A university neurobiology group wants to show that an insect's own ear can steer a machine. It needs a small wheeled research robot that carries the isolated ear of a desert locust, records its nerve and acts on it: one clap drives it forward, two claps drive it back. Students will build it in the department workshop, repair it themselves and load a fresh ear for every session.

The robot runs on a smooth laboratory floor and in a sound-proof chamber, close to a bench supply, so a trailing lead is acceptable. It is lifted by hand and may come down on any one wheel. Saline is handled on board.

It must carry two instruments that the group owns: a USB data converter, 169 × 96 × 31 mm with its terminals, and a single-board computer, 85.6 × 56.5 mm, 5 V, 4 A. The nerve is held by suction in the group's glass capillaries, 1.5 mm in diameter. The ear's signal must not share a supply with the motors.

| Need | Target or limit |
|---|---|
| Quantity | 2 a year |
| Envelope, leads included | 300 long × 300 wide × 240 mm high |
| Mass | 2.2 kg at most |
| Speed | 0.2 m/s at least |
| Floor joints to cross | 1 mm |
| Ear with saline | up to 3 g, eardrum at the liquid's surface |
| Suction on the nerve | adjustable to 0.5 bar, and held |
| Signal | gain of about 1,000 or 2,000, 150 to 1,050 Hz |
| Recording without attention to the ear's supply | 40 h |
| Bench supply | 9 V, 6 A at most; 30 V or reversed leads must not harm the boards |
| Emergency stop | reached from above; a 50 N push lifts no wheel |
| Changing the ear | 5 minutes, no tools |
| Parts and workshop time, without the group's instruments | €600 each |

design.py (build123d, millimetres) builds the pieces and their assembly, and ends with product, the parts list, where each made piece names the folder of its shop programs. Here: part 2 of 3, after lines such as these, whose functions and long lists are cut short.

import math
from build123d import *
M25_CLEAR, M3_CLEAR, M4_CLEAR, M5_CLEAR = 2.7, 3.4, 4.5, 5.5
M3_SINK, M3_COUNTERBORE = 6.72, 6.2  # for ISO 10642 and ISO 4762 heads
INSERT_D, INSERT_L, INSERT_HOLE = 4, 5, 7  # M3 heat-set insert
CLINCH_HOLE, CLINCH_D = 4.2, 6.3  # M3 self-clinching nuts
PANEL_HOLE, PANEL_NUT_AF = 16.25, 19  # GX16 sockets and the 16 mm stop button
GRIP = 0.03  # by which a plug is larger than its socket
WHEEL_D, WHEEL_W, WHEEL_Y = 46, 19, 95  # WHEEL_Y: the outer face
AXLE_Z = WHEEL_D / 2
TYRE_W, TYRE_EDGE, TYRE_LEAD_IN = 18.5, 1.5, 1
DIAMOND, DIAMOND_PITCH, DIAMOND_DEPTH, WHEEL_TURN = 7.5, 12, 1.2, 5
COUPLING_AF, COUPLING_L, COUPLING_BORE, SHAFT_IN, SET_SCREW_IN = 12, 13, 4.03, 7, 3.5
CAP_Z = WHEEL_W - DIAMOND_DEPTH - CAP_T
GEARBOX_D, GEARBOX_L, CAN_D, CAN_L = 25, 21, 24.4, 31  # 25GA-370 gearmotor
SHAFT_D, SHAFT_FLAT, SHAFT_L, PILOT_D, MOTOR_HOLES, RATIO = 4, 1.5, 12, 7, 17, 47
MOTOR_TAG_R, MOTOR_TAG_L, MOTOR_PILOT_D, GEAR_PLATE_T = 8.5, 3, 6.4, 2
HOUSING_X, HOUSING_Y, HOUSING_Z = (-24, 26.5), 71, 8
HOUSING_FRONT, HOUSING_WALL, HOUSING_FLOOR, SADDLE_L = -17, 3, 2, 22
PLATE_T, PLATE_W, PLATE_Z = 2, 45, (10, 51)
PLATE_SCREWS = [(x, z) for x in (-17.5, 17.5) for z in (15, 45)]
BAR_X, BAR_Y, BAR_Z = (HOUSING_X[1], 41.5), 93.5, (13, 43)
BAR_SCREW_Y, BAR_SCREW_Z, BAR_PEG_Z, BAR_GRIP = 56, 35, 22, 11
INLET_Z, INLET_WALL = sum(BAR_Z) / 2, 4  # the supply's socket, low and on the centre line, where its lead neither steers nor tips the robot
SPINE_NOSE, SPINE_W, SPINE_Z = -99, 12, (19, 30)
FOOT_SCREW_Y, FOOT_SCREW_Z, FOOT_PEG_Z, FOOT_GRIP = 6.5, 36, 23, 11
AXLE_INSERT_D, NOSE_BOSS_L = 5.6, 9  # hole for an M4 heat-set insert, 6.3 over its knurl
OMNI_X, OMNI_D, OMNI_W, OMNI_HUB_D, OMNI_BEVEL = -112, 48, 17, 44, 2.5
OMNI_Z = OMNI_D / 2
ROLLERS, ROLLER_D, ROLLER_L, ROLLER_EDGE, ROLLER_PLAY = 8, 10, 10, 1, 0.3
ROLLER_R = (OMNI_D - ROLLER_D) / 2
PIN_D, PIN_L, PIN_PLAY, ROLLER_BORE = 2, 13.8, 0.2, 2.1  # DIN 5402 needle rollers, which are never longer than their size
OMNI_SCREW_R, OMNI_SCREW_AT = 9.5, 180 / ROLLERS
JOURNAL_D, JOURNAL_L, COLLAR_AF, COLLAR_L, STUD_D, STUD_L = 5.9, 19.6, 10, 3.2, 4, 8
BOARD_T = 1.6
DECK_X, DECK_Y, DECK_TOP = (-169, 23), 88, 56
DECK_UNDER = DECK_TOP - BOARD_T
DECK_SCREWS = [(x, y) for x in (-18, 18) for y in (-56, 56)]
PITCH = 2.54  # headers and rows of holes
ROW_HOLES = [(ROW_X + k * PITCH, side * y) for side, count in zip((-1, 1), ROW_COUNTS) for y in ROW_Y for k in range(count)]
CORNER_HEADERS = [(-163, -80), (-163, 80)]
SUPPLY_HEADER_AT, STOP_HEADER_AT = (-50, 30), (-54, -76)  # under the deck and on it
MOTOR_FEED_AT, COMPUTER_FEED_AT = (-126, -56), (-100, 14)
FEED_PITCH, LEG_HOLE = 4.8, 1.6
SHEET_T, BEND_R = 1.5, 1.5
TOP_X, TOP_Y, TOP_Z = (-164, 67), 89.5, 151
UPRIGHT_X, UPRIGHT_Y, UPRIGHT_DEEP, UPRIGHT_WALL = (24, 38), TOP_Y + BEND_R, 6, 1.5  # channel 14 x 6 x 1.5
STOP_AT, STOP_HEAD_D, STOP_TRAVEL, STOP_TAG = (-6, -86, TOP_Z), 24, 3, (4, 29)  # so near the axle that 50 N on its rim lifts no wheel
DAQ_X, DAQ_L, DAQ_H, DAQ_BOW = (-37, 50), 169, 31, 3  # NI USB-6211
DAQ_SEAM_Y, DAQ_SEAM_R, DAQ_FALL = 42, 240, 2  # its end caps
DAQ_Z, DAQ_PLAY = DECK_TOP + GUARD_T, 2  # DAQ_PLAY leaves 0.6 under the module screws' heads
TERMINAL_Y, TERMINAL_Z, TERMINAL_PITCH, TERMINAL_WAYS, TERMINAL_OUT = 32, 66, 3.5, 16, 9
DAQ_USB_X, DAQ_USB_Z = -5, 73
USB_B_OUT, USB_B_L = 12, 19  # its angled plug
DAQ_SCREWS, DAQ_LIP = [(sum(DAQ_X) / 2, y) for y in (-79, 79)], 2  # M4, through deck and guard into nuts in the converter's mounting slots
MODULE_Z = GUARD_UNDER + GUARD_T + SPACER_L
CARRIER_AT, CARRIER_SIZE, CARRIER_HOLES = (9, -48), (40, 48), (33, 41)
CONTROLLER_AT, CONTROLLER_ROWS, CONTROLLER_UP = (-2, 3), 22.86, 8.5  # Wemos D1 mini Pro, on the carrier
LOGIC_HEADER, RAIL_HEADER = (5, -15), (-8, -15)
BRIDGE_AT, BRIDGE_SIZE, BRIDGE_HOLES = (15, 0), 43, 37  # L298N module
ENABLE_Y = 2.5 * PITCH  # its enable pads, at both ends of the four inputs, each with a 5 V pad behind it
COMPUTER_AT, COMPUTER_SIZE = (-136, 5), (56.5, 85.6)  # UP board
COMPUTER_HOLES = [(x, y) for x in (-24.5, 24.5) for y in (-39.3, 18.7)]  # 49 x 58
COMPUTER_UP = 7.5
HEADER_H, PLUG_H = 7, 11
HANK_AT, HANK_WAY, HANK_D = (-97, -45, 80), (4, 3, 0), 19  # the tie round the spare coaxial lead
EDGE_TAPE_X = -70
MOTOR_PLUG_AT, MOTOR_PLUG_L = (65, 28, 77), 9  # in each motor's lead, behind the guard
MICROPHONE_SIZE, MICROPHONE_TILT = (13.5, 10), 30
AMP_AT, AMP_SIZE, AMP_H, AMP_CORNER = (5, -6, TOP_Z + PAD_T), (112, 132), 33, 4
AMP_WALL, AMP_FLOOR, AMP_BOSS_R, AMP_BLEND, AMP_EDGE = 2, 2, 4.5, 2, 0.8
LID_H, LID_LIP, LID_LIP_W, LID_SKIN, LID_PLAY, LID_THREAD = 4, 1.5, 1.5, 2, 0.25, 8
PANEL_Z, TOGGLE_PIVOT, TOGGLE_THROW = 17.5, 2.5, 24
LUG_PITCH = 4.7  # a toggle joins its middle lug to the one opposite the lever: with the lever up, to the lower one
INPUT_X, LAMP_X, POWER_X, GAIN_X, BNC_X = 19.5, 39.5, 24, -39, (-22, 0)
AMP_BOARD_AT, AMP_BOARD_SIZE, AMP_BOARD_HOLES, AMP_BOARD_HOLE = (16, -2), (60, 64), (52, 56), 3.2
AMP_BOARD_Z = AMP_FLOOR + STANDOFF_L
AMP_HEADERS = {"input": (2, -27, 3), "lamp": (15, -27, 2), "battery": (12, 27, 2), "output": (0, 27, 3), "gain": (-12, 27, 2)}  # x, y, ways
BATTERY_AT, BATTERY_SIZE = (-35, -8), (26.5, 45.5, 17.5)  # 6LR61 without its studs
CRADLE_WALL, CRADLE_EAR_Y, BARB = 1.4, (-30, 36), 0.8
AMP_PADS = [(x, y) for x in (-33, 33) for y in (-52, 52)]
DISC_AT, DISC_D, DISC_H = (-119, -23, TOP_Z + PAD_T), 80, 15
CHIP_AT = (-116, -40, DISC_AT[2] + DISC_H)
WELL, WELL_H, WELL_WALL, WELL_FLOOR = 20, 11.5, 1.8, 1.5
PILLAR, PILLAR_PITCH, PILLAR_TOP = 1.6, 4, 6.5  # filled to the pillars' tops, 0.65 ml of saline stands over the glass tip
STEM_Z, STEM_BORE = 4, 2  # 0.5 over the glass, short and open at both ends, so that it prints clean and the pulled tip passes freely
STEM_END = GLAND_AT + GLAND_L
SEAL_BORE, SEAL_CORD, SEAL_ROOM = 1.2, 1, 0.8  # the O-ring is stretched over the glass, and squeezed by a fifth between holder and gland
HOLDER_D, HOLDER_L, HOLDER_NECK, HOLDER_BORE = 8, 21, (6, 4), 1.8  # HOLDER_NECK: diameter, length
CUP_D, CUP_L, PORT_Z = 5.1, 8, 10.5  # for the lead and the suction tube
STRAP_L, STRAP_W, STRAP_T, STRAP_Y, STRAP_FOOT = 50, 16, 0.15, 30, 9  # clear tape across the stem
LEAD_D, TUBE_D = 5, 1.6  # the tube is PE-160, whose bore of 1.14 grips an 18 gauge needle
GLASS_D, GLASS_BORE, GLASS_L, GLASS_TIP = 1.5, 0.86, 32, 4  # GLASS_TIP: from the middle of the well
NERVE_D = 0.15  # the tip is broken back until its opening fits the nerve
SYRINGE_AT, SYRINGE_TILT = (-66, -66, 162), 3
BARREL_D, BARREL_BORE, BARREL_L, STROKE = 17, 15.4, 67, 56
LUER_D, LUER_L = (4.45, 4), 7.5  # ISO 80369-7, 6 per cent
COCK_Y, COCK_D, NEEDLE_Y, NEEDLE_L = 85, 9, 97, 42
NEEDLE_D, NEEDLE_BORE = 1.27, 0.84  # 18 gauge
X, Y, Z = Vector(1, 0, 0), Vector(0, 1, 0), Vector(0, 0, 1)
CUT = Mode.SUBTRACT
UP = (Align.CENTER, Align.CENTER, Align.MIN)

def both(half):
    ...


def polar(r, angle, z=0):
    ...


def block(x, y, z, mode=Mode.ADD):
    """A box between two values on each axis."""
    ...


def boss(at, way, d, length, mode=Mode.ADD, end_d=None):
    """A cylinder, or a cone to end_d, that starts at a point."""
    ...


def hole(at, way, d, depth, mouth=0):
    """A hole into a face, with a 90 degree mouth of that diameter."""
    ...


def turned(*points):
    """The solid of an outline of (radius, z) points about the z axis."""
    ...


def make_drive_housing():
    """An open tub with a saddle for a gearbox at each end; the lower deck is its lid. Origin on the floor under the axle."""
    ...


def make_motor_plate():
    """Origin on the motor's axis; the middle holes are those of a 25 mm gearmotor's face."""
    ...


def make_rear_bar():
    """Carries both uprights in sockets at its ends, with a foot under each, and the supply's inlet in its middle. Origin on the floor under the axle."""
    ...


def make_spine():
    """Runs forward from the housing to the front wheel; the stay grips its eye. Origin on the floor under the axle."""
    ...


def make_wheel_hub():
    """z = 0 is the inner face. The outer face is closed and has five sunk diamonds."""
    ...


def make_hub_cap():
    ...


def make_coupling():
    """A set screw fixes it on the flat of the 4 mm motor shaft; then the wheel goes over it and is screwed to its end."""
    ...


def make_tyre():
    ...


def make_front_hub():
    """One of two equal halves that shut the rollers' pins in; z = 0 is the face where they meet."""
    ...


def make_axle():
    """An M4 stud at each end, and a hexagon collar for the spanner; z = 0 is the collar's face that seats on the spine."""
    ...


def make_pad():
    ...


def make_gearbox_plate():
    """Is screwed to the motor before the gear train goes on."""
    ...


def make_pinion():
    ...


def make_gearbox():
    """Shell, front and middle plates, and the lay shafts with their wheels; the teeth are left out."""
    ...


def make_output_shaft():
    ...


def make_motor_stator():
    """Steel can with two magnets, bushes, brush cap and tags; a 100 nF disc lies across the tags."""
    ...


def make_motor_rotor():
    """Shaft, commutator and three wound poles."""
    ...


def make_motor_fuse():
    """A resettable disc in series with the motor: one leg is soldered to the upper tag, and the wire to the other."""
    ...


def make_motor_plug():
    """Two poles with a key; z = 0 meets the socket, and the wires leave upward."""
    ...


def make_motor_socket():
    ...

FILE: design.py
# ================================================================ bought: instruments
def make_converter():
    """NI USB-6211. Origin in the middle of its underside, at x = 0 of the robot."""
    end = DAQ_L / 2
    with BuildPart() as case:
        with BuildSketch() as plan:
            with BuildLine():
                for side in (-1, 1):
                    ThreePointArc((DAQ_X[0], side * (end - DAQ_BOW)), (sum(DAQ_X) / 2, side * end), (DAQ_X[1], side * (end - DAQ_BOW)))
                for x in DAQ_X:
                    Line((x, DAQ_BOW - end), (x, end - DAQ_BOW))
            make_face()
            fillet(plan.vertices(), 3)
        extrude(amount=DAQ_H)
        with BuildSketch(Plane.YZ):  # the end caps fall away
            Polygon((DAQ_SEAM_Y + 6, DAQ_H), (end, DAQ_H - DAQ_FALL), (end, DAQ_H), align=None)
            mirror(about=Plane.YZ)
        extrude(amount=DAQ_X[1], both=True, mode=CUT)
        fillet(case.edges().filter_by_position(Axis.Z, DAQ_H - DAQ_FALL, DAQ_H).filter_by(Axis.X, reverse=True), 2)
        chamfer(case.edges().group_by(Axis.Z)[0], 1.5)
        with BuildSketch(Plane.XY.offset(DAQ_H)):  # their seams
            with Locations(*((sum(DAQ_X) / 2, y) for y in both(DAQ_SEAM_Y + DAQ_SEAM_R))):
                Circle(DAQ_SEAM_R + 0.3)
                Circle(DAQ_SEAM_R - 0.3, mode=CUT)
        extrude(amount=-0.4, mode=CUT)
        for x, y in DAQ_SCREWS:  # a mounting slot in each end takes an M4 nut
            inner, outer = math.copysign(abs(y) - 4.2, y), math.copysign(end, y)
            block((x - 3.6, x + 3.6), (inner, outer), (DAQ_LIP, DAQ_LIP + 3), CUT)
            block((x - M4_CLEAR / 2, x + M4_CLEAR / 2), (inner, outer), (0, DAQ_LIP), CUT)
        for y in both(TERMINAL_Y):
            block((DAQ_X[0], DAQ_X[0] + 5), (y - 28, y + 28), (TERMINAL_Z - DAQ_Z + 1, TERMINAL_Z - DAQ_Z + 8), CUT)
        block((DAQ_USB_X - 4, DAQ_USB_X + 4), (end - 10, end), (DAQ_USB_Z - DAQ_Z - 3.6, DAQ_USB_Z - DAQ_Z + 3.6), CUT)  # USB type B
    return case.part


def make_terminal_plug():
    """Sixteen screw terminals at 3.5 mm; x = 0 lies on the converter's front."""
    half = TERMINAL_WAYS * TERMINAL_PITCH / 2
    with BuildPart() as plug:
        block((-TERMINAL_OUT, 0), both(half), (0, 15))
        block((0, 5), both(half), (1, 8))
        with GridLocations(0, TERMINAL_PITCH, 1, TERMINAL_WAYS):
            block((-TERMINAL_OUT, 4 - TERMINAL_OUT), both(1.3), (3, 6), CUT)
            hole((-4.5, 0, 15), -Z, 2.6, 2)
    return plug.part


def make_computer_base():
    """The UP board's base plate with its four posts, tapped M2.5."""
    with BuildPart() as base:
        with BuildSketch(Plane.XY.offset(1)):
            RectangleRounded(*COMPUTER_SIZE, 3)
        extrude(amount=1.5)
        for x, y in COMPUTER_HOLES:
            boss((x, y, 0), Z, 5, COMPUTER_UP)
            hole((x, y, 0), Z, 2.5, COMPUTER_UP)
    return base.part


def make_computer_board():
    """z = 0 is its underside."""
    with BuildPart() as board:
        with BuildSketch():
            RectangleRounded(*COMPUTER_SIZE, 3)
            with Locations(*COMPUTER_HOLES):
                Circle(M25_CLEAR / 2, mode=CUT)
        extrude(amount=BOARD_T)
        block((-10, 7), (-16, 1), (BOARD_T, BOARD_T + 2))  # processor
    return board.part


def make_computer_sink():
    """z = 0 lies on the processor."""
    with BuildPart() as sink:
        block((-21, 13), (-36, 19), (0, 2.5))
        with GridLocations(0, 4.15, 1, 14):
            block((-21, 13), (-9, -8), (2.5, 13))
    return sink.part


def make_computer_ports():
    """Two USB stacks and the network socket along the far end; z = 0 is the board's top."""
    end = COMPUTER_SIZE[1] / 2 + 2
    with BuildPart() as ports:
        block((-26, 26), (end - 17, end - 3), (0, 1))
        for x in (-18.5, -0.5):
            block((x - 7.2, x + 7.2), (end - 17.5, end), (0, 16))
            for z in (4, 12.5):
                block((x - 6, x + 6), (end - 9, end), (z - 2.25, z + 2.25), CUT)
        block((10, 26), (end - 21, end), (0, 13.5))
        block((12, 24), (end - 14, end), (2, 10), CUT)
    return ports.part


def make_computer_sockets():
    """The 40-way header along the front, and HDMI, USB 3 and the 5 V jack along the rear."""
    with BuildPart() as sockets:
        block((-27.2, -22.2), (-35.5, 15), (0, 5))
        block((-22.2, 16), (-35.5, -34), (0, 1.5))
        block((15, 17), (-35.5, 14), (0, 1.5))
        block((16, 29), (-18, -3), (0, 6))
        block((16, 29), (0, 13), (0, 3))
        block((15, 29), (-33, -24), (0, 11))
        hole((29, -28.5, 6.5), -X, 5.5, 9)
    return sockets.part


def make_computer_pins():
    """The gilt pins of the 40-way header; z = 0 is the top of its body."""
    with BuildPart() as pins:
        block((-26.3, -23.1), (-34.7, 14.2), (0, 0.2))
        with Locations((-24.7, -10.25, 0)), GridLocations(PITCH, PITCH, 2, 20):
            block(both(0.3), both(0.3), (0, 6))
    return pins.part


def make_microphone():
    """A small board on three bent pins; z = 0 is the top of its plug."""
    with BuildPart() as module:
        with GridLocations(0, PITCH, 1, 3):
            block(both(0.4), both(0.4), (-2, 3.5))
        with Locations(Pos(0, 0, 2.6) * Rot(0, MICROPHONE_TILT, 0)):
            block((-1.5, MICROPHONE_SIZE[0] - 1.5), both(MICROPHONE_SIZE[1] / 2), (0, BOARD_T))
            block((3.5, 7.5), both(1.5), (BOARD_T, BOARD_T + 1))
    return module.part


def make_clock_cell():
    with BuildPart() as cell:
        Cylinder(10.5, 4.5, align=UP)
        fillet(cell.edges().group_by(Axis.Z)[-1], 1.5)
    return cell.part


def make_bridge_board():
    with BuildPart() as board:
        with BuildSketch():
            RectangleRounded(BRIDGE_SIZE, BRIDGE_SIZE, 1)
            with GridLocations(BRIDGE_HOLES, BRIDGE_HOLES, 2, 2):
                Circle(3 / 2, mode=CUT)
        extrude(amount=BOARD_T)
    return board.part


def make_bridge_sink():
    """The L298N on its finned sink, with four freewheel diodes on each side; z = 0 is the board's top."""
    with BuildPart() as sink:
        block((9, 12), both(11.5), (0, 24))
        with GridLocations(0, 5.5, 1, 5):
            block((12, 23), both(0.5), (0, 24))
        block((4.5, 9), both(10), (3, 14))
        with GridLocations(0, 2.5, 1, 8):
            block((2, 5), both(0.3), (0, 4))
        for side in (-1, 1):
            block((1, 13), (side * 11, side * 14), (0, 0.5))
            for x in (1, 4.3, 7.6, 10.9):
                block((x, x + 2.6), (side * 13.5, side * 18), (0, 2.2))
    return sink.part


def screw_terminal(ways):
    """5 mm pitch along y; wires enter from -x."""
    with BuildPart() as terminal:
        block(both(3.75), both(2.5 * ways), (0, 10))
        chamfer(terminal.edges().filter_by(Axis.Y).group_by(Axis.Z)[-1], 1.2)
        with GridLocations(0, 5, 1, ways):
            hole((0, 0, 10), -Z, 3.6, 1.5)
            block((-3.75, 0), both(1.5), (2, 5), CUT)
    return terminal.part


def make_motor_terminal():
    return screw_terminal(2)


def make_supply_terminal():
    return screw_terminal(3)


def make_bridge_capacitor():
    with BuildPart() as can:
        block(both(4.1), both(4.1), (0, 1.5))
        Cylinder(4, 10, align=UP)
        fillet(can.edges().group_by(Axis.Z)[-1], 0.6)
    return can.part


def make_controller():
    """Wemos D1 mini Pro, its USB socket toward -x; z = 0 is its underside."""
    with BuildPart() as module:
        with BuildSketch():
            RectangleRounded(34.2, 25.6, 2)
        extrude(amount=1)
        block((-17.1, -11.5), both(3.8), (1, 3.8))
        block((-17.1, -12.5), both(3.4), (1.5, 3.3), CUT)
        block((-1, 4), both(2.5), (1, 2))
        block((13.5, 15.5), both(4.5), (1, 2.2))
        with GridLocations(PITCH, CONTROLLER_ROWS, 8, 2):
            block(both(0.3), both(0.3), (-6, 2.5))
    return module.part


def make_socket_strip():
    with BuildPart() as strip:
        block(both(4 * PITCH), both(1.25), (0, CONTROLLER_UP))
        with GridLocations(PITCH, 0, 8, 1):
            block(both(0.3), both(0.3 - GRIP / 2), (CONTROLLER_UP - 6.5, CONTROLLER_UP), CUT)
    return strip.part


def header(ways):
    """A shrouded header at 2.54 mm along x, with a keyway for its plug."""
    half = ways * PITCH / 2
    with BuildPart() as shroud:
        block(both(half + 0.8), both(2.4), (0, HEADER_H))
        block(both(half), both(1.4), (1.5, HEADER_H), CUT)
        block(both(0.6), (0, 2.4), (2.5, HEADER_H), CUT)
    return shroud.part


def crimp_plug(ways):
    with BuildPart() as plug:
        block(both(ways * PITCH / 2), both(1.4 + GRIP / 2), (1.5, PLUG_H))
        block(both(0.5), (0, 2.2), (3, PLUG_H - 2))
        with GridLocations(PITCH, 0, ways, 1):
            block(both(0.9), both(0.9), (PLUG_H - 2, PLUG_H), CUT)
    return plug.part


def make_stop_switch():
    """A 16 mm emergency stop in the motors' supply; z = 0 is the panel's face."""
    with BuildPart() as switch:
        turned((0, 5 - STOP_TAG[1]), (7.5, 5 - STOP_TAG[1]), (7.5, -10), (8, -10), (8, 0), (9.5, 0), (9.5, 2), (7.5, 2), (7.5, 6), (5.05, 6), (5.05, -2 - STOP_TRAVEL), (0, -2 - STOP_TRAVEL))
        with GridLocations(2 * STOP_TAG[0], 0, 2, 1):
            block(both(0.3), both(1.4), (-STOP_TAG[1], 5 - STOP_TAG[1]))
    return switch.part


def make_stop_button():
    rim = STOP_HEAD_D / 2
    with BuildPart() as button:
        turned((0, -2), (5, -2), (5, 10), (rim, 10), (rim, 17), (0, 17))
        fillet(button.edges().group_by(Axis.Z)[-1], 4)
    return button.part


def usb_plug(nose, grip, cable_d):
    """nose and grip: width, length, height. The nose lies in -y, and the cable leaves toward +y."""
    with BuildPart() as plug:
        block(both(grip[0] / 2), (0, grip[1]), both(grip[2] / 2))
        fillet(plug.edges().filter_by(Axis.Y), 1.5)
        block(both(nose[0] / 2), (-nose[1], 0), both((nose[2] + GRIP) / 2))
        boss((0, grip[1], 0), Y, cable_d + 2.5, 7, end_d=cable_d + 1)
    return plug.part


def make_angled_usb_plug():
    """Type B: the nose lies in -y, and the cable leaves toward -x."""
    with BuildPart() as plug:
        block((-12, 6), (0, USB_B_OUT), both(5.5))
        fillet(plug.edges().filter_by(Axis.X), 1.5)
        block(both(4), (-10, 0), both((7.2 + GRIP) / 2))
        boss((-12, USB_B_OUT / 2, 0), -X, 6.5, USB_B_L - 12, end_d=5)
    return plug.part


def make_power_plug():
    """5.5 x 2.1 mm, angled: the barrel lies in -x, and the cable leaves upward."""
    with BuildPart() as plug:
        boss((0, 0, 0), -X, 5.5 + GRIP, 9)
        boss((0, 0, 0), X, 9.5, 11)
        boss((6.5, 0, 0), Z, 7, 12, end_d=5)
    return plug.part


def make_bnc_plug():
    """Its mouth is at z = 0, and the cable leaves toward -z."""
    with BuildPart() as plug:
        turned((0, -2), (0.7, -2), (0.7, -7), (2.4, -7), (2.4, -1), (4, -1), (4, -8), (4.9, -8), (4.9, 0), (6.3, 0), (6.3, -7), (7.25, -7), (7.25, -13), (5, -13), (5, -19), (3.2, -19), (3.2, -28), (0, -28))
        with PolarLocations(5.6, 2):
            block(both(1.5), both(1.1), (-4.5, 0), CUT)
    return plug.part


def make_angled_bnc_plug():
    """z = 0 is the end of the socket, and the cable leaves toward +x."""
    bore = (9.6 - GRIP) / 2
    with BuildPart() as plug:
        turned((bore, -7), (6.3, -7), (6.3, -1), (7.25, -1), (7.25, 4), (0, 4), (0, 0), (bore, 0))
        block(both(7), both(1.1), (-7, -2.9), CUT)
        block(both(4.75), both(4.75), (4, 14))
        boss((0, 0, 9), X, 6.4, 16)
    return plug.part


# ================================================================ bought: the amplifier's fittings (z = 0 is the panel's outer face)
def round_socket(poles):
    """GX16, keyed; its plug has a screw ring and a cable clamp."""
    with BuildPart() as socket:
        turned((0, -9), (8, -9), (8, 0), (9.5, 0), (9.5, 2), (8, 2), (8, 7), (6.3, 7), (6.3, -2), (0, -2))
        with PolarLocations(3.5, poles):
            boss((0, 0, -13), Z, 2, 4)
    return socket.part


def make_input_plug():
    with BuildPart() as plug:
        turned((8, 2.5), (9, 2.5), (9, 10), (8.3, 11), (7.25, 11), (7.25, 19), (5.75, 23), (5.75, 31), (0, 31), (0, -2), (6.2, -2), (6.2, 7), (8, 7))
        with PolarLocations(9.1, 24):
            boss((0, 0, 3.5), Z, 0.9, 6, CUT)
        for side in (-1, 1):  # cable clamp
            block((side * 5, side * 8), both(1.8), (25, 30))
    return plug.part


def make_bnc_socket():
    with BuildPart() as socket:
        turned((0, -13), (0.8, -13), (0.8, -8), (4.75, -8), (4.75, 0), (6.35, 0), (6.35, 2), (4.8, 2), (4.8, 13), (4.1, 13), (4.1, 5), (2.3, 5), (2.3, 12), (0.7, 12), (0.7, 7), (0, 7))
        for side in (-1, 1):  # bayonet lugs
            boss((side * 4.4, 0, 9), side * X, 2, 1.1)
    return socket.part


def make_toggle():
    with BuildPart() as toggle:
        block(both(4), both(6.5), (-AMP_WALL - 10, -AMP_WALL))
        boss((0, 0, -AMP_WALL), Z, 6, AMP_WALL + 5)
        hole((0, 0, TOGGLE_PIVOT - 1.85), Z, 3.7, 5)
        with GridLocations(0, LUG_PITCH, 1, 3):
            block(both(1), both(0.4), (-AMP_WALL - 14, -AMP_WALL - 10))
    return toggle.part


def make_toggle_lever():
    """Origin at its pivot."""
    with BuildPart() as lever:
        Sphere(1.8)
        boss((0, 0, 0), Z, 2, 15, end_d=4.2)
        with BuildSketch(Plane.YZ):  # its end is pressed to a paddle
            Polygon((1.4, 4), (0.7, 15), (3, 15), (3, 4), align=None)
            mirror(about=Plane.YZ)
        extrude(amount=3, both=True, mode=CUT)
    return lever.part


def make_lamp():
    with BuildPart() as lamp:
        turned((0, -10), (3, -10), (3, 0), (4, 0), (4, 1.2), (3.2, 2), (0, 2))
        with Locations((0, 0, 2)):
            Sphere(2.5)
        with GridLocations(PITCH, 0, 2, 1):
            block(both(0.3), both(0.3), (-14, -10))
    return lamp.part


def make_battery():
    """6LR61, lying flat, with its studs toward +y."""
    with BuildPart() as battery:
        Box(*BATTERY_SIZE, align=UP)
        fillet(battery.edges().filter_by(Axis.Y), 1)
        for x in both(6.35):
            boss((x, BATTERY_SIZE[1] / 2, BATTERY_SIZE[2] / 2), Y, 6, 3)
    return battery.part


def make_battery_snap():
    with BuildPart() as snap:
        with BuildSketch(Plane.XZ.offset(-0.5)):
            SlotOverall(25, 10)
        extrude(amount=-5)
        for x in both(6.35):
            hole((x, 0.5, 0), Y, 6 - GRIP, 2.5)
    return snap.part


# ================================================================ bought: syringe, stopcock, needle (along z) and ear
def luer(z):
    """A male Luer cone's outline from z."""
    return ((LUER_D[0] + GRIP) / 2, z), ((LUER_D[1] + GRIP) / 2, z + LUER_L)


def make_barrel():
    outside, bore = BARREL_D / 2, BARREL_BORE / 2
    with BuildPart() as barrel:
        turned((bore - 0.5, 0), (outside, 0), (outside, BARREL_L), (LUER_D[0] / 2, BARREL_L + 2), *luer(BARREL_L + 3), (1, BARREL_L + 3 + LUER_L), (1, BARREL_L - 1), (bore, BARREL_L - 1), (bore, 2), (bore - 0.5, 2))
        with BuildSketch():
            SlotOverall(26, 18.5)
            Circle(bore - 0.5, mode=CUT)
        extrude(amount=1.5)
        for half_ml in range(21):  # its scale
            z = BARREL_L - 1 - half_ml * 500 / (math.pi * bore**2)
            block(both(outside), (-outside, (0.15 if half_ml % 2 else 0.35) - outside), (z - 0.15, z + 0.15), CUT)
    return barrel.part


def make_plunger():
    head = BARREL_L - 9
    with BuildPart() as plunger:
        boss((0, 0, -18), Z, 18.5, 1.5)
        block(both(6.8), both(0.6), (-17, head))
        block(both(0.6), both(6.8), (-17, head))
        boss((0, 0, head), Z, BARREL_BORE - 0.3, 1)
        boss((0, 0, head), Z, 8, 5)
    return plunger.part


def make_piston():
    lip, start = BARREL_BORE / 2 + 0.15, BARREL_L - 8
    with BuildPart() as piston:
        turned((4, start), (lip, start), (lip, start + 1.5), (lip - 0.8, start + 2), (lip - 0.8, start + 5), (lip, start + 5.5), (lip, start + 7), (0, start + 7), (0, start + 4), (4, start + 4))
    return piston.part


def make_stopcock():
    """Origin where its ways cross; the plug's axis is x."""
    mouth = BARREL_L + 4 - COCK_Y
    with BuildPart() as body:
        turned((0, mouth), (3.3, mouth), (3.3, 0), (3.3, NEEDLE_Y - COCK_Y - 1), *luer(NEEDLE_Y - COCK_Y - 1), (0, NEEDLE_Y - COCK_Y - 1 + LUER_L))
        boss((-6, 0, 0), X, COCK_D, 12)
        boss((0, 0, mouth - 1), Z, LUER_D[0], LUER_L, CUT, LUER_D[1])
        hole((0, 0, mouth), Z, 2, 40)
        hole((-6, 0, 0), X, 6.06, 12)
    return body.part


def make_stopcock_handle():
    with BuildPart() as plug:
        boss((-7, 0, 0), X, 6, 15)
        boss((-8.6, 0, 0), X, 8, 2.5)
        boss((6.1, 0, 0), X, 9, 6)
        block((8, 12), both(1.4), both(12))
        block((8, 12), (-12.5, 0), both(1.4))
        hole((0, 0, -4), Z, 2, 8)
    return plug.part


def make_needle_hub():
    with BuildPart() as hub:
        turned((0, 0), (3.8, 0), (3.8, 1), (3, 1), (2.7, 11), (1.3, 19), (0, 19))
        boss((0, 0, -1), Z, LUER_D[0], LUER_L, CUT, LUER_D[1])
        hole((0, 0, 0), Z, NEEDLE_D, 19)
    return hub.part


def make_cannula():
    with BuildPart() as cannula:
        turned((NEEDLE_BORE / 2, 12), (NEEDLE_D / 2, 12), (NEEDLE_D / 2, NEEDLE_L), (NEEDLE_BORE / 2, NEEDLE_L))
    return cannula.part


def make_capillary():
    """Pulled to a fine tip at z = 0."""
    with BuildPart() as glass:
        turned((NERVE_D / 2, 0), (0.25, 0), (GLASS_D / 2, 3), (GLASS_D / 2, GLASS_L), (GLASS_BORE / 2, GLASS_L), (GLASS_BORE / 2, 3))
    return glass.part


def make_electrode_seal():
    with BuildPart() as seal:
        Torus((SEAL_BORE + SEAL_CORD) / 2, SEAL_CORD / 2)
    return seal.part


def make_stem_tape():
    """Lies over the electrode holder and keeps it on the disc; it is peeled off with each ear. Origin on the disc, under the holder."""
    r = HOLDER_D / 2
    slope = 2 * math.atan(r / STRAP_FOOT)
    with BuildPart() as tape:
        with BuildSketch(Plane.XZ):
            with BuildLine():
                for off in (0, STRAP_T):
                    foot, flank = (STRAP_FOOT + off * math.tan(slope / 2), off), ((r + off) * math.sin(slope), r + (r + off) * math.cos(slope))
                    ThreePointArc(flank, (0, 2 * r + off), (-flank[0], flank[1]))
                    for side in (-1, 1):
                        Polyline(*((side * x, z) for x, z in (flank, foot, (STRAP_L / 2, off))))
                for x in both(STRAP_L / 2):
                    Line((x, 0), (x, STRAP_T))
            make_face()
        extrude(amount=STRAP_W / 2, both=True)
    return tape.part


def make_ear():
    """A scrap of cuticle with the eardrum sunk in it."""
    with BuildPart() as ear:
        with BuildSketch():
            RectangleRounded(5, 5.5, 1)
        extrude(amount=1.6)
        fillet(ear.edges().group_by(Axis.Z)[-1], 0.7)
        hole((0, 0, 1.6), -Z, 2.2, 0.9, 3)
    return ear.part


def make_cable_tie():
    with BuildPart() as tie:
        Cylinder(HANK_D / 2 + 1.2, 4.5)
        block(both(3.5), (HANK_D / 2, HANK_D / 2 + 6), both(3.5))
        Cylinder(HANK_D / 2, 7, mode=CUT)
    return tie.part


def make_edge_tape():
    """Slings the motors' supply lead from the deck's edge; origin on that edge's top."""
    with BuildPart() as tape:
        with BuildSketch(Plane.YZ):
            Polygon((2.5, 0.2), (-0.3, 0.2), (-3.4, -3), (-2.6, -6.4), (1.5, -7.4), (10, -BOARD_T - 0.2), (15, -BOARD_T - 0.2), (15, -BOARD_T), (9.9, -BOARD_T), (1.4, -7.2), (-2.4, -6.2), (-3.2, -3), (-0.2, 0), (2.5, 0), align=None)
        extrude(amount=14, both=True)
        split(bisect_by=Plane((2, 0, 0), z_dir=(-1, 0, -2)))  # its rear end is cut on the slant
    return tape.part


def make_flag():
    """Tape folded over a lead, along z."""
    with BuildPart() as flag:
        Cylinder(2.2, 14)
        block((0, 14), both(0.2), both(7))
        Cylinder(1.75, 14, mode=CUT)
    return flag.part


def band(bore, width, thickness):
    """A wrap of tape or a sleeve, along z."""
    with BuildPart() as ring:
        Cylinder(bore / 2 + thickness, width)
        Cylinder(bore / 2, width, mode=CUT)
    return ring.part


# ================================================================ bought: standard parts (z = 0 bears on the work)
def shank(d, length):
    return (d / 2, -length + 0.12 * d), (0.38 * d, -length), (0, -length)


def button_screw(d, length):
    head, high, key = {2.5: (4.7, 1.4, 1.5), 3: (5.7, 1.65, 2), 5: (9.5, 2.75, 3)}[d]
    with BuildPart() as screw:
        turned((0, high), (0.2 * head, high), (0.36 * head, 0.72 * high), (0.45 * head, 0.4 * high), (head / 2, 0.15 * high), (head / 2, 0), (d / 2, 0), *shank(d, length))
        with BuildSketch(Plane.XY.offset(high)):
            RegularPolygon(key / 2, 6, major_radius=False)
        extrude(amount=-0.6 * high, mode=CUT)
    return screw.part


def hexagon_screw(d, length, across_flats, high):
    with BuildPart() as screw:
        with BuildSketch():
            RegularPolygon(across_flats / 2, 6, major_radius=False)
        extrude(amount=high)
        turned((0, 0), (d / 2, 0), *shank(d, length))
    return screw.part


def m3_screw(kind, length):
    head, key, depth = {
        "cap": ([(0, 3), (2.5, 3), (2.75, 2.7), (2.75, 0), (1.5, 0)], 2.5, 1.6),
        "pan": ([(0, 2.4), (1.6, 2.4), (2.8, 1.08), (2.8, 0), (1.5, 0)], 2, 1.4),
        "countersunk": ([(0, 0), (M3_SINK / 2, 0), (1.5, 1.5 - M3_SINK / 2)], 2, 1.3),
        "set": ([(0, 0), (1.5, 0)], 1.5, 2),
    }[kind]
    with BuildPart() as screw:
        turned(*head, *shank(3, length))
        with BuildSketch(Plane.XY.offset(head[0][1])):
            RegularPolygon(key / 2, 6, major_radius=False)
        extrude(amount=-depth, mode=CUT)
    return screw.part


def nut(d, across_flats, height, collar=0):
    with BuildPart() as body:
        with BuildSketch():
            RegularPolygon(across_flats / 2, 6, major_radius=False)
        extrude(amount=height)
        if collar:
            boss((0, 0, height), Z, across_flats - 0.4, collar, end_d=across_flats - 1.4)
        hole((0, 0, 0), Z, d, height + collar)
    return body.part


def ring(bore, outside, z0, z1):
    with BuildPart() as body:
        turned((bore / 2, z0), (outside / 2, z0), (outside / 2, z1), (bore / 2, z1))
    return body.part


def make_clinch_nut():
    with BuildPart() as body:
        turned((1.5, -0.9), (CLINCH_HOLE / 2, -0.9), (CLINCH_HOLE / 2, 0), (CLINCH_D / 2, 0), (CLINCH_D / 2, 1.5), (1.5, 1.5))
    return body.part


def make_pin():
    with BuildPart() as pin:
        Cylinder(PIN_D / 2, PIN_L, align=UP)
        chamfer(pin.edges().filter_by(GeomType.CIRCLE), 0.2)
    return pin.part


def make_rivet():
    """ISO 15977, 3 x 6, as set through the tab and the upright."""
    grip = SHEET_T + UPRIGHT_WALL
    with BuildPart() as rivet:
        turned((0.9, 0.9), (2.2, 0.7), (3, 0.2), (3, 0), (1.5, 0), (1.5, -grip), (2.1, -grip), (2.1, -grip - 1), (1.5, -grip - 2.2), (0, -grip - 2.2), (0, -1.5), (0.9, -1.5))
    return rivet.part


# ================================================================ places
def aim(at, way, x=None):
    """A place whose z axis points that way."""
    return Plane(at, x_dir=x, z_dir=way).location


def spot(place, x=0, y=0, z=0):
    return tuple(round(v, 2) for v in (place * Pos(x, y, z)).position)


def heading(place, x=0, y=0, z=1):
    return tuple(round(v, 4) for v in (place * Pos(x, y, z)).position - place.position)


def copies(piece, places):
    return [place * piece for place in places]


SIDES = (-1, 1)  # left (near), right (far)
FLIP = Rot(180, 0, 0)
MOTORS = [aim((0, s * HOUSING_Y, AXLE_Z), s * Y, -s * X) for s in SIDES]
SHAFTS = [motor * Rot(0, 0, 180 - WHEEL_TURN) for motor in MOTORS]  # flats down, where a key reaches the set screws
WHEELS = [shaft * Pos(0, 0, WHEEL_Y - WHEEL_W - HOUSING_Y) for shaft in SHAFTS]
OMNI = aim((OMNI_X, 0, OMNI_Z), -X, -Z)
OMNI_HALVES = [OMNI, OMNI * Location((0, 0, 0), polar(1, OMNI_SCREW_AT + 45), 180)]
ROLLER_PLACES = [OMNI * Rot(0, 0, k * 360 / ROLLERS) * Pos(ROLLER_R, 0, 0) * Rot(90, 0, 0) for k in range(ROLLERS)]
AXLE = aim((SPINE_NOSE, 0, OMNI_Z), -X)
INLET, STOP = aim((BAR_X[1], 0, INLET_Z), X, Z), Pos(STOP_AT)
MOTOR_PLUGS = [Pos(MOTOR_PLUG_AT[0], s * MOTOR_PLUG_AT[1], MOTOR_PLUG_AT[2]) for s in SIDES]
INSERTS = [
    *(aim((x, s * HOUSING_Y, z), s * Y) for s in SIDES for x, z in PLATE_SCREWS),
    *(aim((BAR_X[0], y, BAR_SCREW_Z), X) for y in both(BAR_SCREW_Y)),
    *(aim((HOUSING_FRONT, y, FOOT_SCREW_Z), -X) for y in both(FOOT_SCREW_Y)),
    *(Pos(x, y, DECK_UNDER) for x, y in DECK_SCREWS),
    *(half * Pos(polar(OMNI_SCREW_R, OMNI_SCREW_AT + turn)) * FLIP for half in OMNI_HALVES for turn in (90, 270)),
]
COMPUTER = Pos(*COMPUTER_AT, DECK_TOP)
COMPUTER_TOP = COMPUTER * Pos(0, 0, COMPUTER_UP + BOARD_T)
CLOCK_CELL = COMPUTER_TOP * Pos(18.5, 30, 13.5)
CARRIER_TOP = Pos(*CARRIER_AT, MODULE_Z + BOARD_T)
CONTROLLER = CARRIER_TOP * Pos(*CONTROLLER_AT, CONTROLLER_UP)
BRIDGE_TOP = Pos(*BRIDGE_AT, MODULE_Z + BOARD_T)
MOTOR_TERMINALS = [BRIDGE_TOP * Pos(-8.8, s * 17.75, 0) * Rot(0, 0, -s * 90) for s in SIDES]
SUPPLY_TERMINAL = BRIDGE_TOP * Pos(-17.75, 6.3, 0)
USB_A_PLUGS = [COMPUTER_TOP * Pos(x, COMPUTER_SIZE[1] / 2 + 2, z) for x, z in ((-0.5, 12.5), (-18.5, 4))]
USB_B_PLUG = Pos(DAQ_USB_X, DAQ_L / 2, DAQ_USB_Z)
MICRO_PLUG = CONTROLLER * Pos(-17.1, 0, 2.4) * Rot(0, 0, 90)
POWER_PLUG = COMPUTER_TOP * Pos(29, -28.5, 6.5) * Rot(-90, 0, 0)
LOOSE_PLUGS = [aim((61, -62, 110), (0.25, -1, 0.05)), aim((76, 20, 91), (1, -0.1, -0.6))]
AMP = Pos(AMP_AT)
AMP_BOARD_TOP = AMP * Pos(*AMP_BOARD_AT, AMP_BOARD_Z + BOARD_T)
BATTERY = AMP * Pos(*BATTERY_AT, AMP_FLOOR + CRADLE_WALL)
SNAP = BATTERY * Pos(0, BATTERY_SIZE[1] / 2, BATTERY_SIZE[2] / 2)


def panel(side, x):
    return AMP * aim((x, side * AMP_SIZE[1] / 2, PANEL_Z), side * Y, -side * X)


INPUT, LAMP = panel(-1, INPUT_X), panel(-1, LAMP_X)
TOGGLES, BNC_SOCKETS = [panel(1, x) for x in (POWER_X, GAIN_X)], [panel(1, x) for x in BNC_X]
LEVERS = [toggle * Pos(0, 0, TOGGLE_PIVOT) * Rot(-TOGGLE_THROW / 2, 0, 0) for toggle in TOGGLES]  # up: on, and the higher gain
OUTPUT_PLUG = BNC_SOCKETS[0] * Pos(0, 0, 13) * Rot(0, 0, 180)
HEADERS = {  # place and ways
    **{name: (AMP_BOARD_TOP * Pos(x, y, 0), ways) for name, (x, y, ways) in AMP_HEADERS.items()},
    "rail": (CARRIER_TOP * Pos(*RAIL_HEADER, 0), 3),
    "logic": (CARRIER_TOP * Pos(*LOGIC_HEADER, 0), 4),
    "bridge": (BRIDGE_TOP * Pos(-18.5, -7.5, 0) * Rot(0, 0, 90), 4),
    "computer": (Pos(*COMPUTER_FEED_AT, DECK_TOP), 2),
    "supply": (Pos(*SUPPLY_HEADER_AT, DECK_UNDER) * FLIP * Rot(0, 0, 90), 4),
    "stop": (Pos(*STOP_HEADER_AT, DECK_TOP), 2),
    "near corner": (Pos(*CORNER_HEADERS[0], DECK_TOP) * Rot(0, 0, 90), 3),
    "far corner": (Pos(*CORNER_HEADERS[1], DECK_TOP) * Rot(0, 0, 90), 3),
}
CHIP = Pos(CHIP_AT)
HOLDER = CHIP * aim((0, STEM_END, STEM_Z), Y, X)

PORT = HOLDER * aim((HOLDER_BORE / 2 + 0.5, 0, PORT_Z), X)
SYRINGE = Pos(SYRINGE_AT) * Rot(SYRINGE_TILT, 0, 0) * Rot(-90, 0, 0)
COCK, NEEDLE = SYRINGE * Pos(0, 0, COCK_Y), SYRINGE * Pos(0, 0, NEEDLE_Y)
PADS = [
    *(Pos(AMP_AT[0] + x, AMP_AT[1] + y, TOP_Z) for x, y in AMP_PADS),
    *(Pos(DISC_AT[0], DISC_AT[1] + y, TOP_Z) for y in both(21)),
]


def headers_of(ways):
    return [place for place, n in HEADERS.values() if n == ways]


# ================================================================ cables
def cable(d, finish, *points, start=None, end=None):
    """Through points of the frame; start and end are its directions there."""
    through = [["frame", list(p)] for p in points]
    for k, way in ((0, start), (-1, end)):
        if way is not None:
            through[k].append(list(way))
    return {"d": d, "finish": finish, "through": through}


def pin(name, k):
    """Where wire k leaves that header's plug."""
    place, ways = HEADERS[name]
    return spot(place, (k - (ways - 1) / 2) * PITCH, 0, PLUG_H)


TERMINALS = {"DGND": 5, "5V": 10, "5V return": 11, "AI0": 15, "AI8": 16, "AI1": 17, "AI3": 21, "AI11": 22, "AI5": 26, "AI13": 27, "AIGND": 28, "AI7": 31}


def terminal(name):
    """The mouth of one of the converter's terminals, which are numbered from its USB end."""
    plug, way = divmod(2 * TERMINAL_WAYS - TERMINALS[name], TERMINAL_WAYS)
    return DAQ_X[0] - TERMINAL_OUT, both(TERMINAL_Y)[plug] + (way - (TERMINAL_WAYS - 1) / 2) * TERMINAL_PITCH, TERMINAL_Z + 4.5


def shifted(points, x=0, y=0, z=0):
    return [(p[0] + x, p[1] + y, p[2] + z) for p in points]


def through(tag, length):
    """Both ends of a straight run through a tag."""
    return spot(tag, z=-length / 2), spot(tag, z=length / 2)


def coil(radius, z, rise, turns, spread=0):
    """Turns on the amplifier's lid, from the rear round by the far side."""
    return shifted([polar(radius + spread * k / 8, 45 * k, z + rise * k / 8) for k in range(8 * turns)], *COIL_AT)


def hank(across, swell):
    """One figure of eight through the cable tie: toward the near front, back through the tie, and up toward the far side."""
    tie = aim(HANK_AT, HANK_WAY, Z)
    near = [(-110, -54, 83 + swell), (-123 - swell / 2, -61, 79 + swell), (-130 - swell, -65, 70), (-126 - swell / 2, -65, 65 - swell), (-117, -60, 68 - swell), (-107, -53, 75 - swell)]
    far = [(-86, -35, 76 - swell), (-77 + swell, -22, 80 - swell), (-78 + swell, -10, 90), (-87, -8, 95 + swell), (-92 - swell, -17, 93 + swell), (-92 - swell / 2, -31, 86 + swell)]
    return [spot(tie, 3 + swell / 2, -across), *shifted(near, y=across), spot(tie, -3 - swell / 2, -across), *shifted(far, y=across)]


def pigtails(core, screen):
    """A coaxial lead's ends, into a differential pair of terminals."""
    return [cable(1, finish, coax_end(core), terminal(name), start=X, end=X) for name, finish in ((core, RED), (screen, BLUE))]


def coax_end(core):
    x, y, z = terminal(core)
    return x - 9, y - TERMINAL_PITCH / 2, z


def motor_wires(side, n, finish):
    """From the bridge round the guard's back to its plug; from the socket over the rear bar and into the housing, to the motor's lower tag or to its fuse."""
    mouth, joint, motor = MOTOR_TERMINALS[side > 0] * Pos(0, side * (5 * n - 2.5), 3.5), MOTOR_PLUGS[side > 0] * Pos(0, side * (0.5 - n) * PITCH, 0), MOTORS[side > 0]
    out, lane, back = spot(joint)[1], side * (5.5 - 3 * n), -GEARBOX_L - CAN_L - MOTOR_TAG_L
    end = spot(motor, -9.5, 7, back) if n else spot(motor, 0, -MOTOR_TAG_R, back)
    last = (end[0] / 2 + 5, 0.6 * end[1], 42) if n else (3, lane, end[2] + 7)
    return [
        cable(1.6, finish, spot(mouth), (spot(mouth)[0] + 7, out, 104), (32, out, 104), (48, out, 100 - n), (61, out, 94), spot(joint, z=MOTOR_PLUG_L), start=side * Y, end=-Z),
        cable(1.6, finish, spot(joint, z=-MOTOR_PLUG_L), (62, 0.85 * out, 58), (53, 0.45 * out, 50), (38, lane, 48), (22, lane, 48), *([] if n else [(9, lane, 41)]), last, end, start=-Z, end=-Z if n else side * Y),
    ]


def supply_wire(k):
    """Two to each pole: from the inlet through the motor bay, and out by the housing's front notch to the plug under the deck."""
    tag, lane = spot(INLET, 3.5 if k < 2 else -3.5, 0, -13), SUPPLY_HEADER_AT[1] + 2 * (1.5 - k)
    plug = pin("supply", k)
    return cable(1.6, RED if k < 2 else BLACK, tag, (21, 4 - 2 * (k % 2), tag[2] + 1), (18, lane - 16, 38), (8, lane - 4, 47), (-8, lane, 51), (-22, lane, 51), (-34, lane, 42), (-44, plug[1], 37), plug, start=-X, end=Z)


RED, BLUE, WHITE, YELLOW, PURPLE, GREY, BLACK = (f"{colour} plastic" for colour in ("#c8323c", "#2470b4", "white", "#e8b030", "#7050a0", "#77777a", "black"))
COIL_AT, COIL_R, LID_TOP = (12, -8), 52, AMP_AT[2] + AMP_H + LID_H
LEAD = [spot(HOLDER, z=HOLDER_L), (CHIP_AT[0], DISC_AT[1] + DISC_D / 2 + 2, CHIP_AT[2] + STEM_Z), (-116, 50, 167), (-116, 84, 159), (-114, 106, 140), (-102, 120, 120), (-86, 127, 106), (-70, 128, 96)]
JOINT, GREY_END, BLACK_END = (-47, 126, 102), (-22, 108, 141), (-8, 108, 141)
GREEN_TAPES = [aim((-36, -12, 103), (5, -2, 2)), aim((-126, -73, 66), (1, 0, 0))]
FLAG = aim((8, 101, 168), (-2, 1, -2), (1, 2, 0))
SPLICES = [aim((-50, -64, 78), (1, 0, 2)), aim((-41, -67, 94), (2, 0, 1))]
PAIR_TAPES = [aim((63, -91, 159), (0, 4, 3), X), aim((76, -2, 197), Y, X)]
COIL_TAPES = [Pos(*COIL_AT, LID_TOP + 4.8 + angle / 80) * Rot(0, 0, angle) * aim((COIL_R, 0, 0), Y) for angle in (90, 135, 180)]
SLING = [(EDGE_TAPE_X + x, -DECK_Y - 0.3, DECK_TOP - 4.2) for x in (-15, -5, 5, 13)]
FEED = [(-117, -62, 47), (-100, -76, 48), *SLING, (-42, -93, 58), (-27, -93, 77), (-18, -89, 96), (-15, -76, 108), (-15, -54, 114), (-21, -30, 115), (-31, -12, 110), (-31, 1, 105), (-20, 6, 102)]
EDGE_RUN = [(-138, -78, 60.5), (-118, -78, 60.5), (-91, -77, 60.5)]
EDGE_HOLES = [(x, y, DECK_TOP) for x, y in ROW_HOLES[:3]]  # joined by tracks to the near corner's header

# 9 V, 3.2 A at stall: 4 A fuse, stop button, black lead, bridge, and to each motor a pair of wires with a plug and a resettable fuse, which carries the rated 0.55 A and trips on a stall's 1.6 A.
# 5 V, 40 mA: the bridge's own regulator, with its jumper fitted, for its logic and both enables; the controller pulses the four inputs.
# 5 V, 4 A: step-down regulator under the lower deck, red and black wires, computer; from it 5 V, 0.5 A by USB to the converter and to the controller.
# 9 V, 6 mA: battery, power toggle, 100 mA fuse and reverse diode on the amplifier board, lamp. Both amplifier chips work down to 5 V.
# Earth: the lower deck's ground, by its plated hole and the bare post, to the upper deck, which screens the ear from the bridge.
# Signals: ear, three silver wires, black lead, coiled pair, amplifier, coaxial lead, converter, USB, computer, USB, controller, four wires and a ground, bridge.
# The microphone at the near front corner proves the clap logic before an ear is loaded; the far corner has a header for a second one.
CABLES = [
    # ear, electrodes and suction
    cable(NERVE_D, WHITE, spot(CHIP, 0, 0.5, PILLAR_TOP), spot(CHIP, 0, GLASS_TIP, STEM_Z), end=Y),  # nerve
    cable(0.25, "silver", spot(CHIP, 0, GLASS_TIP + 4, STEM_Z), spot(HOLDER, z=HOLDER_L - CUP_L)),  # recording wire
    cable(1.2, BLACK, LEAD[0], (-120, 10, 177), (-128, 10, 182), (-133, 9, 188), (-138, 8, 197)),
    cable(0.3, "silver", (-138, 8, 197), (-136, 0, 204), (-131, -15, 194), (-126, -27, 186), (-121, -34, 181), spot(CHIP, -4, 5, WELL_FLOOR)),  # reference
    cable(1.2, BLACK, LEAD[0], (-112, 10, 177), (-105, 11, 177), (-101, 12, 180), (-96, 10, 187)),
    cable(0.3, "silver", (-96, 10, 187), (-98, 2, 195), (-103, -15, 189), (-109, -32, 182), spot(CHIP, 5, 5, WELL_FLOOR)),  # bath ground
    cable(TUBE_D, "clear", spot(NEEDLE, z=NEEDLE_L), (-63, 92, 166), (-51, 109, 141), (-50, 119, 120), (-55, 128, 103), *shifted(LEAD[:1:-1], 2.5, 2, 1.5), (-107, 18, 171), (-105, 5, 171), spot(PORT, z=5), spot(PORT), start=heading(SYRINGE), end=heading(PORT, z=-1)),
    cable(LEAD_D, BLACK, spot(HOLDER, z=HOLDER_L - CUP_L), *LEAD, start=Y),
    cable(1, RED, LEAD[-1], (-58, 128, 97), JOINT, (-39, 120, 120), GREY_END),
    cable(0.6, WHITE, LEAD[-1], (-56, 128, 96), (-45, 127, 104), (-36, 119, 120), (-26, 112, 133), GREY_END),
    cable(0.6, "silver", LEAD[-1], (-54, 128, 95), (-41, 124, 101), (-33, 116, 118), (-18, 111, 132), BLACK_END),
    *(cable(0.5, GREY, end, (end[0] - 5 - 4 * k, 106, 126), (-31 + 6 * k, 102, 111), (-28 + 8 * k, 98, 92), (-40, 92, 80), (-56, 66, 73), terminal("DGND"), end=X) for k, end in enumerate((GREY_END, BLACK_END))),  # the screens' drain wires
    # the screened pair: from the input plug to its coil on the lid, and on to the far side
    cable(5, GREY, spot(INPUT, -1, -1, 31), (26, -114, 165), (36, -124, 150), (46, -122, 138), (54, -112, 135), (59, -102, 143), *through(PAIR_TAPES[0] * Pos(-2.2, 0, 0), 8), (65, -68, 171), (68, -42, 185), *coil(COIL_R, LID_TOP + 2.5, 4.5, 2), (69, -28, 199), *through(PAIR_TAPES[1] * Pos(2.2, 0, 0), 8), (66, 50, 193), (30, 78, 192), (-8, 97, 178), (-22, 105, 158), GREY_END, start=-Y),
    cable(3.5, BLACK, spot(INPUT, 2, 2, 31), (29, -116, 168), (39, -126, 153), (49, -124, 139), (57, -114, 132), (62, -103, 141), *through(PAIR_TAPES[0] * Pos(2.9, 0, 0), 8), (69, -68, 172), (68, -46, 190), (62, -26, 193), *coil(45, LID_TOP + 2, 3.8, 3, 2), (67, -27, 201), *through(PAIR_TAPES[1] * Pos(-2.9, 0, 0), 8), (60, 50, 196), (32, 86, 187), *through(FLAG, 12), BLACK_END, start=-Y),
    # inside the amplifier
    *(cable(1, finish, pin("input", k), (23 + 2.5 * (k - 1), -41, 179), spot(INPUT * Rot(0, 0, 240 - 120 * k), 3.5, 0, -13), start=Z, end=-Y) for k, finish in enumerate((RED, WHITE, BLACK))),
    *(cable(1, finish, pin("lamp", k), (38 + 2.5 * k, -42, 179), spot(LAMP, (k - 0.5) * PITCH, 0, -14), start=Z, end=-Y) for k, finish in enumerate((RED, BLACK))),
    cable(1, RED, pin("battery", 1), (33, 27, 178), spot(TOGGLES[0], 0, 0, -AMP_WALL - 14), start=Z, end=Y),
    cable(1, RED, spot(TOGGLES[0], 0, -LUG_PITCH, -AMP_WALL - 14), (20, 34, 166), (-10, 32, 168), (-22, 24, 168), spot(SNAP, 6.35, 5.5, 0), start=-Y, end=-Y),
    cable(1, BLACK, pin("battery", 0), (22, 23, 183), (-10, 27, 181), (-33, 25, 170), spot(SNAP, -6.35, 5.5, 0), start=Z, end=-Y),
    *(cable(1, WHITE, pin("output", k), (14 + 4 * k, 28, 179), (5 + x + 5, 38, 173), spot(BNC_SOCKETS[k], z=-13), start=Z, end=Y) for k, x in enumerate(BNC_X)),
    cable(1, BLACK, pin("output", 2), (21, 30, 178), spot(BNC_SOCKETS[1], -6, 0, -AMP_WALL - 2.4), start=Z, end=Y),
    *(cable(1, YELLOW, pin("gain", k), (0, 24 + 2 * k, 178), (-26, 33, 172 - 4 * k), spot(TOGGLES[1], 0, -LUG_PITCH * k, -AMP_WALL - 14), start=Z, end=Y) for k in (0, 1)),
    # coaxial leads: the working one runs down behind the far upright; two spare ones lie in a hank
    cable(4, BLACK, spot(OUTPUT_PLUG, 16, 0, 9), (18, 86, 168), (42, 96, 156), (46, 97, 134), (46, 88, 114), (34, 72, 100), (0, 68, 97), (-40, 62, 97), (-66, 48, 90), (-77, 28, 79), (-71, 11, 72), coax_end("AI0"), start=X, end=X),
    cable(4, BLACK, coax_end("AI3"), (-71, -25, 73), (-85, -33, 80), *hank(4.3, 0), *hank(0, 3.5), *hank(2, -2)[:-4], (-66, -18, 87), (-52, -10, 96), *through(GREEN_TAPES[0], 10), (-10, -22, 111), (17, -23, 116), (41, -22, 114), spot(LOOSE_PLUGS[0], z=-28), start=-X, end=heading(LOOSE_PLUGS[0])),
    cable(4, BLACK, coax_end("AI5"), (-70, -41, 72), (-84, -40, 79), *hank(-4.3, 0), *hank(-2, 1)[:2], (-126, -64, 83), (-137, -69, 73), *through(GREEN_TAPES[1], 10), (-108, -62, 69), (-94, -50, 75), (-80, -36, 68), (-76, -8, 72), (-70, 18, 86), (-48, 30, 98), (-10, 32, 108), (28, 26, 113), spot(LOOSE_PLUGS[1], z=-28), start=-X, end=heading(LOOSE_PLUGS[1])),
    *pigtails("AI0", "AI8"), *pigtails("AI3", "AI11"), *pigtails("AI5", "AI13"),
    cable(1.5, BLUE, terminal("AIGND"), (-60, -46, 74), (-70, -40, 84), (-67, -33, 95), (-55, -26, 98), (-56, -23, 84), (-54, -23, 73), terminal("AI11"), start=-X, end=X),  # ground links, which give floating sources their return
    cable(1.5, BLUE, terminal("AIGND"), (-57, -43, 76), (-61, -38, 88), (-55, -24, 93), (-58, -8, 84), (-56, 2, 74), terminal("AI8"), start=-X, end=X),
    # USB
    cable(4, "#2d4f9e plastic", spot(USB_B_PLUG, -USB_B_L, USB_B_OUT / 2), (-44, 98, 73), (-68, 117, 72), (-100, 122, 74), (-130, 102, 78), spot(USB_A_PLUGS[0], y=27), start=-X, end=-Y),
    cable(3.5, BLACK, spot(MICRO_PLUG, y=25), (-50, -41, 100), (-60, -28, 81), (-64, -10, 64), (-66, 20, 59), (-78, 52, 59), (-104, 72, 62), (-126, 97, 66), (-147, 100, 69), spot(USB_A_PLUGS[1], y=27), start=-X, end=-Y),
    # supplies and motors
    *(cable(1.6, finish, pin("computer", k), (-101 + 2 * k, 6, 75), spot(POWER_PLUG, 5.6 + 1.8 * k, 0, 12), start=Z, end=-Y) for k, finish in enumerate((BLACK, RED))),
    cable(4, BLACK, *FEED),  # the sheath round the motors' two supply cores
    *(cable(1.6, finish, (MOTOR_FEED_AT[0] + x, MOTOR_FEED_AT[1], DECK_UNDER), *FEED, spot(SUPPLY_TERMINAL, 0, y, 3.5), start=-Z, end=X) for x, y, finish in zip(both(FEED_PITCH / 2), (0, 5), (BLACK, RED))),
    *motor_wires(-1, 0, RED), *motor_wires(-1, 1, YELLOW), *motor_wires(1, 0, RED), *motor_wires(1, 1, BLACK),
    *(supply_wire(k) for k in range(4)),
    *(cable(1.6, RED, pin("stop", k), (-54 + 3 * k, -79, 78), (-44 + 3 * k, -86, 100 - 2 * k), spot(STOP, x - 14, -3, -STOP_TAG[1] - 8 - 2 * k), spot(STOP, x - 5, -1, -STOP_TAG[1] - 6), spot(STOP, x, 0, -STOP_TAG[1]), start=Z, end=Z) for k, x in enumerate(both(STOP_TAG[0]))),
    *(cable(0.9, finish, spot(CLOCK_CELL, x, -10.5, 2), spot(CLOCK_CELL, x + 1, -17, 1), spot(CLOCK_CELL, x + 2, -21, -6), spot(COMPUTER_TOP, 22 + x, 7, 3), start=-Y, end=-Z) for x, finish in ((-2, RED), (-0.5, BLACK))),
    # controller to bridge
    *(cable(1.2, BLACK, pin("logic", k), (7 + 2 * k, -67, 113), (-3, -64 + k, 113), (-8 + 1.3 * k, -48, 114), (-6 + 1.3 * k, -26, 116), (-3.5, -16 + 2.5 * k, 114), pin("bridge", k), start=Z, end=-Z) for k in range(4)),
    *(cable(0.5, "silver", *(spot(HEADERS["bridge"][0], along, -behind, -BOARD_T - 0.25) for behind in (0, PITCH))) for along in both(ENABLE_Y)),  # links under the bridge tie both enables to its 5 V
    cable(1.2, PURPLE, pin("rail", 2), (-4, -60, 113), (-12, -40, 113), (-16, -14, 106), (-15, 3, 101), spot(SUPPLY_TERMINAL, 0, -0.6, 3.5), start=Z, end=X),
    # along the deck's edges to the microphone headers
    cable(1.6, RED, EDGE_HOLES[0], (-148, -80, 61), *EDGE_RUN, (-71, -71, 63), (-58, -65, 67), *through(SPLICES[0], 12), (-36, -62, 95), (-18, -65, 101), (-7, -65, 110), pin("rail", 0), start=Z, end=-Z),
    cable(1.6, WHITE, EDGE_HOLES[1], (-146, -82, 59), *shifted(EDGE_RUN, -1, -1.5, -1.8), (-72, -70, 59), (-59, -60, 67), terminal("AI7"), start=Z, end=X),
    cable(1.6, BLACK, EDGE_HOLES[2], (-144, -78, 58.5), *shifted(EDGE_RUN, 0, 2, -1), (-72, -68, 65), (-58, -68, 73), (-52, -68, 83), *through(SPLICES[1], 12), (-18, -68, 103), (-5, -67, 112), pin("rail", 1), start=Z, end=-Z),
    *(cable(1.6, finish, pin("far corner", k), (-159, 80 + k, 71), (-150, 83, 61), (-125, 80 + 1.7 * k, 58), (-102, 74 + 2 * k, 58), (-90, 58 + 2 * k, 58), (-70, 30 - 4 * (k % 2), 64), terminal(name), start=Z, end=X) for k, (name, finish) in enumerate((("5V", RED), ("AI1", WHITE), ("5V return", BLACK)))),
]

if __name__ == "__main__":
    insert, pad, plate_screw, m25_nut, m16_nut = ring(3, INSERT_D, -INSERT_L, 0), make_pad(), button_screw(3, 8), nut(2.5, 5, 2), nut(16, PANEL_NUT_AF, 3)
    assembly = Compound(children=[
        make_drive_housing(),  # Drive housing-1
        *copies(insert, INSERTS),  # Insert
        *copies(make_motor_plate(), MOTORS),  # Motor plate
        *copies(make_gearbox(), MOTORS),  # Gearbox
        *copies(make_gearbox_plate(), MOTORS),  # Gearbox plate
        *copies(button_screw(2.5, 4), [motor * Pos(x, 0, GEAR_PLATE_T - GEARBOX_L) for motor in MOTORS for x in both(MOTOR_HOLES / 2)]),  # Gearbox screw
        *copies(make_pinion(), MOTORS),  # Pinion
        *copies(make_motor_stator(), MOTORS),  # Motor stator
        *copies(make_motor_rotor(), MOTORS),  # Motor rotor
        *copies(make_motor_fuse(), MOTORS),  # Motor fuse
        *copies(make_motor_plug(), MOTOR_PLUGS),  # Motor plug
        *copies(make_motor_socket(), MOTOR_PLUGS),  # Motor socket
        *copies(make_output_shaft(), SHAFTS),  # Output shaft
        *copies(button_screw(3, 6), [motor * Pos(x, 0, PLATE_T) for motor in MOTORS for x in both(MOTOR_HOLES / 2)]),  # Motor screw
        *copies(plate_screw, [motor * Pos(x, z - AXLE_Z, PLATE_T) for motor in MOTORS for x, z in PLATE_SCREWS]),  # Plate screw
        *copies(make_wheel_hub(), WHEELS),  # Wheel hub
        *copies(make_coupling(), WHEELS),  # Coupling
        *copies(m3_screw("set", 4), [wheel * aim((0, SHAFT_FLAT + 4, SET_SCREW_IN), Y) for wheel in WHEELS]),  # Set screw
        *copies(m3_screw("countersunk", 8), [wheel * Pos(0, 0, CAP_Z) for wheel in WHEELS]),  # Wheel screw
        *copies(make_hub_cap(), [wheel * Pos(0, 0, CAP_Z) * Rot(0, 0, 45) for wheel in WHEELS]),  # Hub cap
        *copies(make_tyre(), [wheel * Pos(0, 0, WHEEL_W - TYRE_W) for wheel in WHEELS]),  # Tyre
        make_rear_bar(),  # Rear bar-1
        INLET * round_socket(2),  # Supply socket-1
        INLET * Pos(0, 0, -INLET_WALL) * FLIP * m16_nut,  # Supply nut-1
        make_spine(),  # Spine-1
        *copies(m3_screw("cap", 16), [*(aim((BAR_X[0] + BAR_GRIP, y, BAR_SCREW_Z), X) for y in both(BAR_SCREW_Y)), *(aim((HOUSING_FRONT - FOOT_GRIP, y, FOOT_SCREW_Z), -X) for y in both(FOOT_SCREW_Y))]),  # Base screw
        AXLE * ring(STUD_D, AXLE_INSERT_D, -STUD_L, 0),  # Axle insert-1
        AXLE * make_axle(),  # Axle-1
        AXLE * Pos(0, 0, COLLAR_L + JOURNAL_L) * ring(4.3, 9, 0, 0.8),  # Axle washer-1
        AXLE * Pos(0, 0, COLLAR_L + JOURNAL_L + 0.8) * nut(4, 7, 3.2, 1.8),  # Axle nut-1
        *copies(make_front_hub(), OMNI_HALVES),  # Front hub
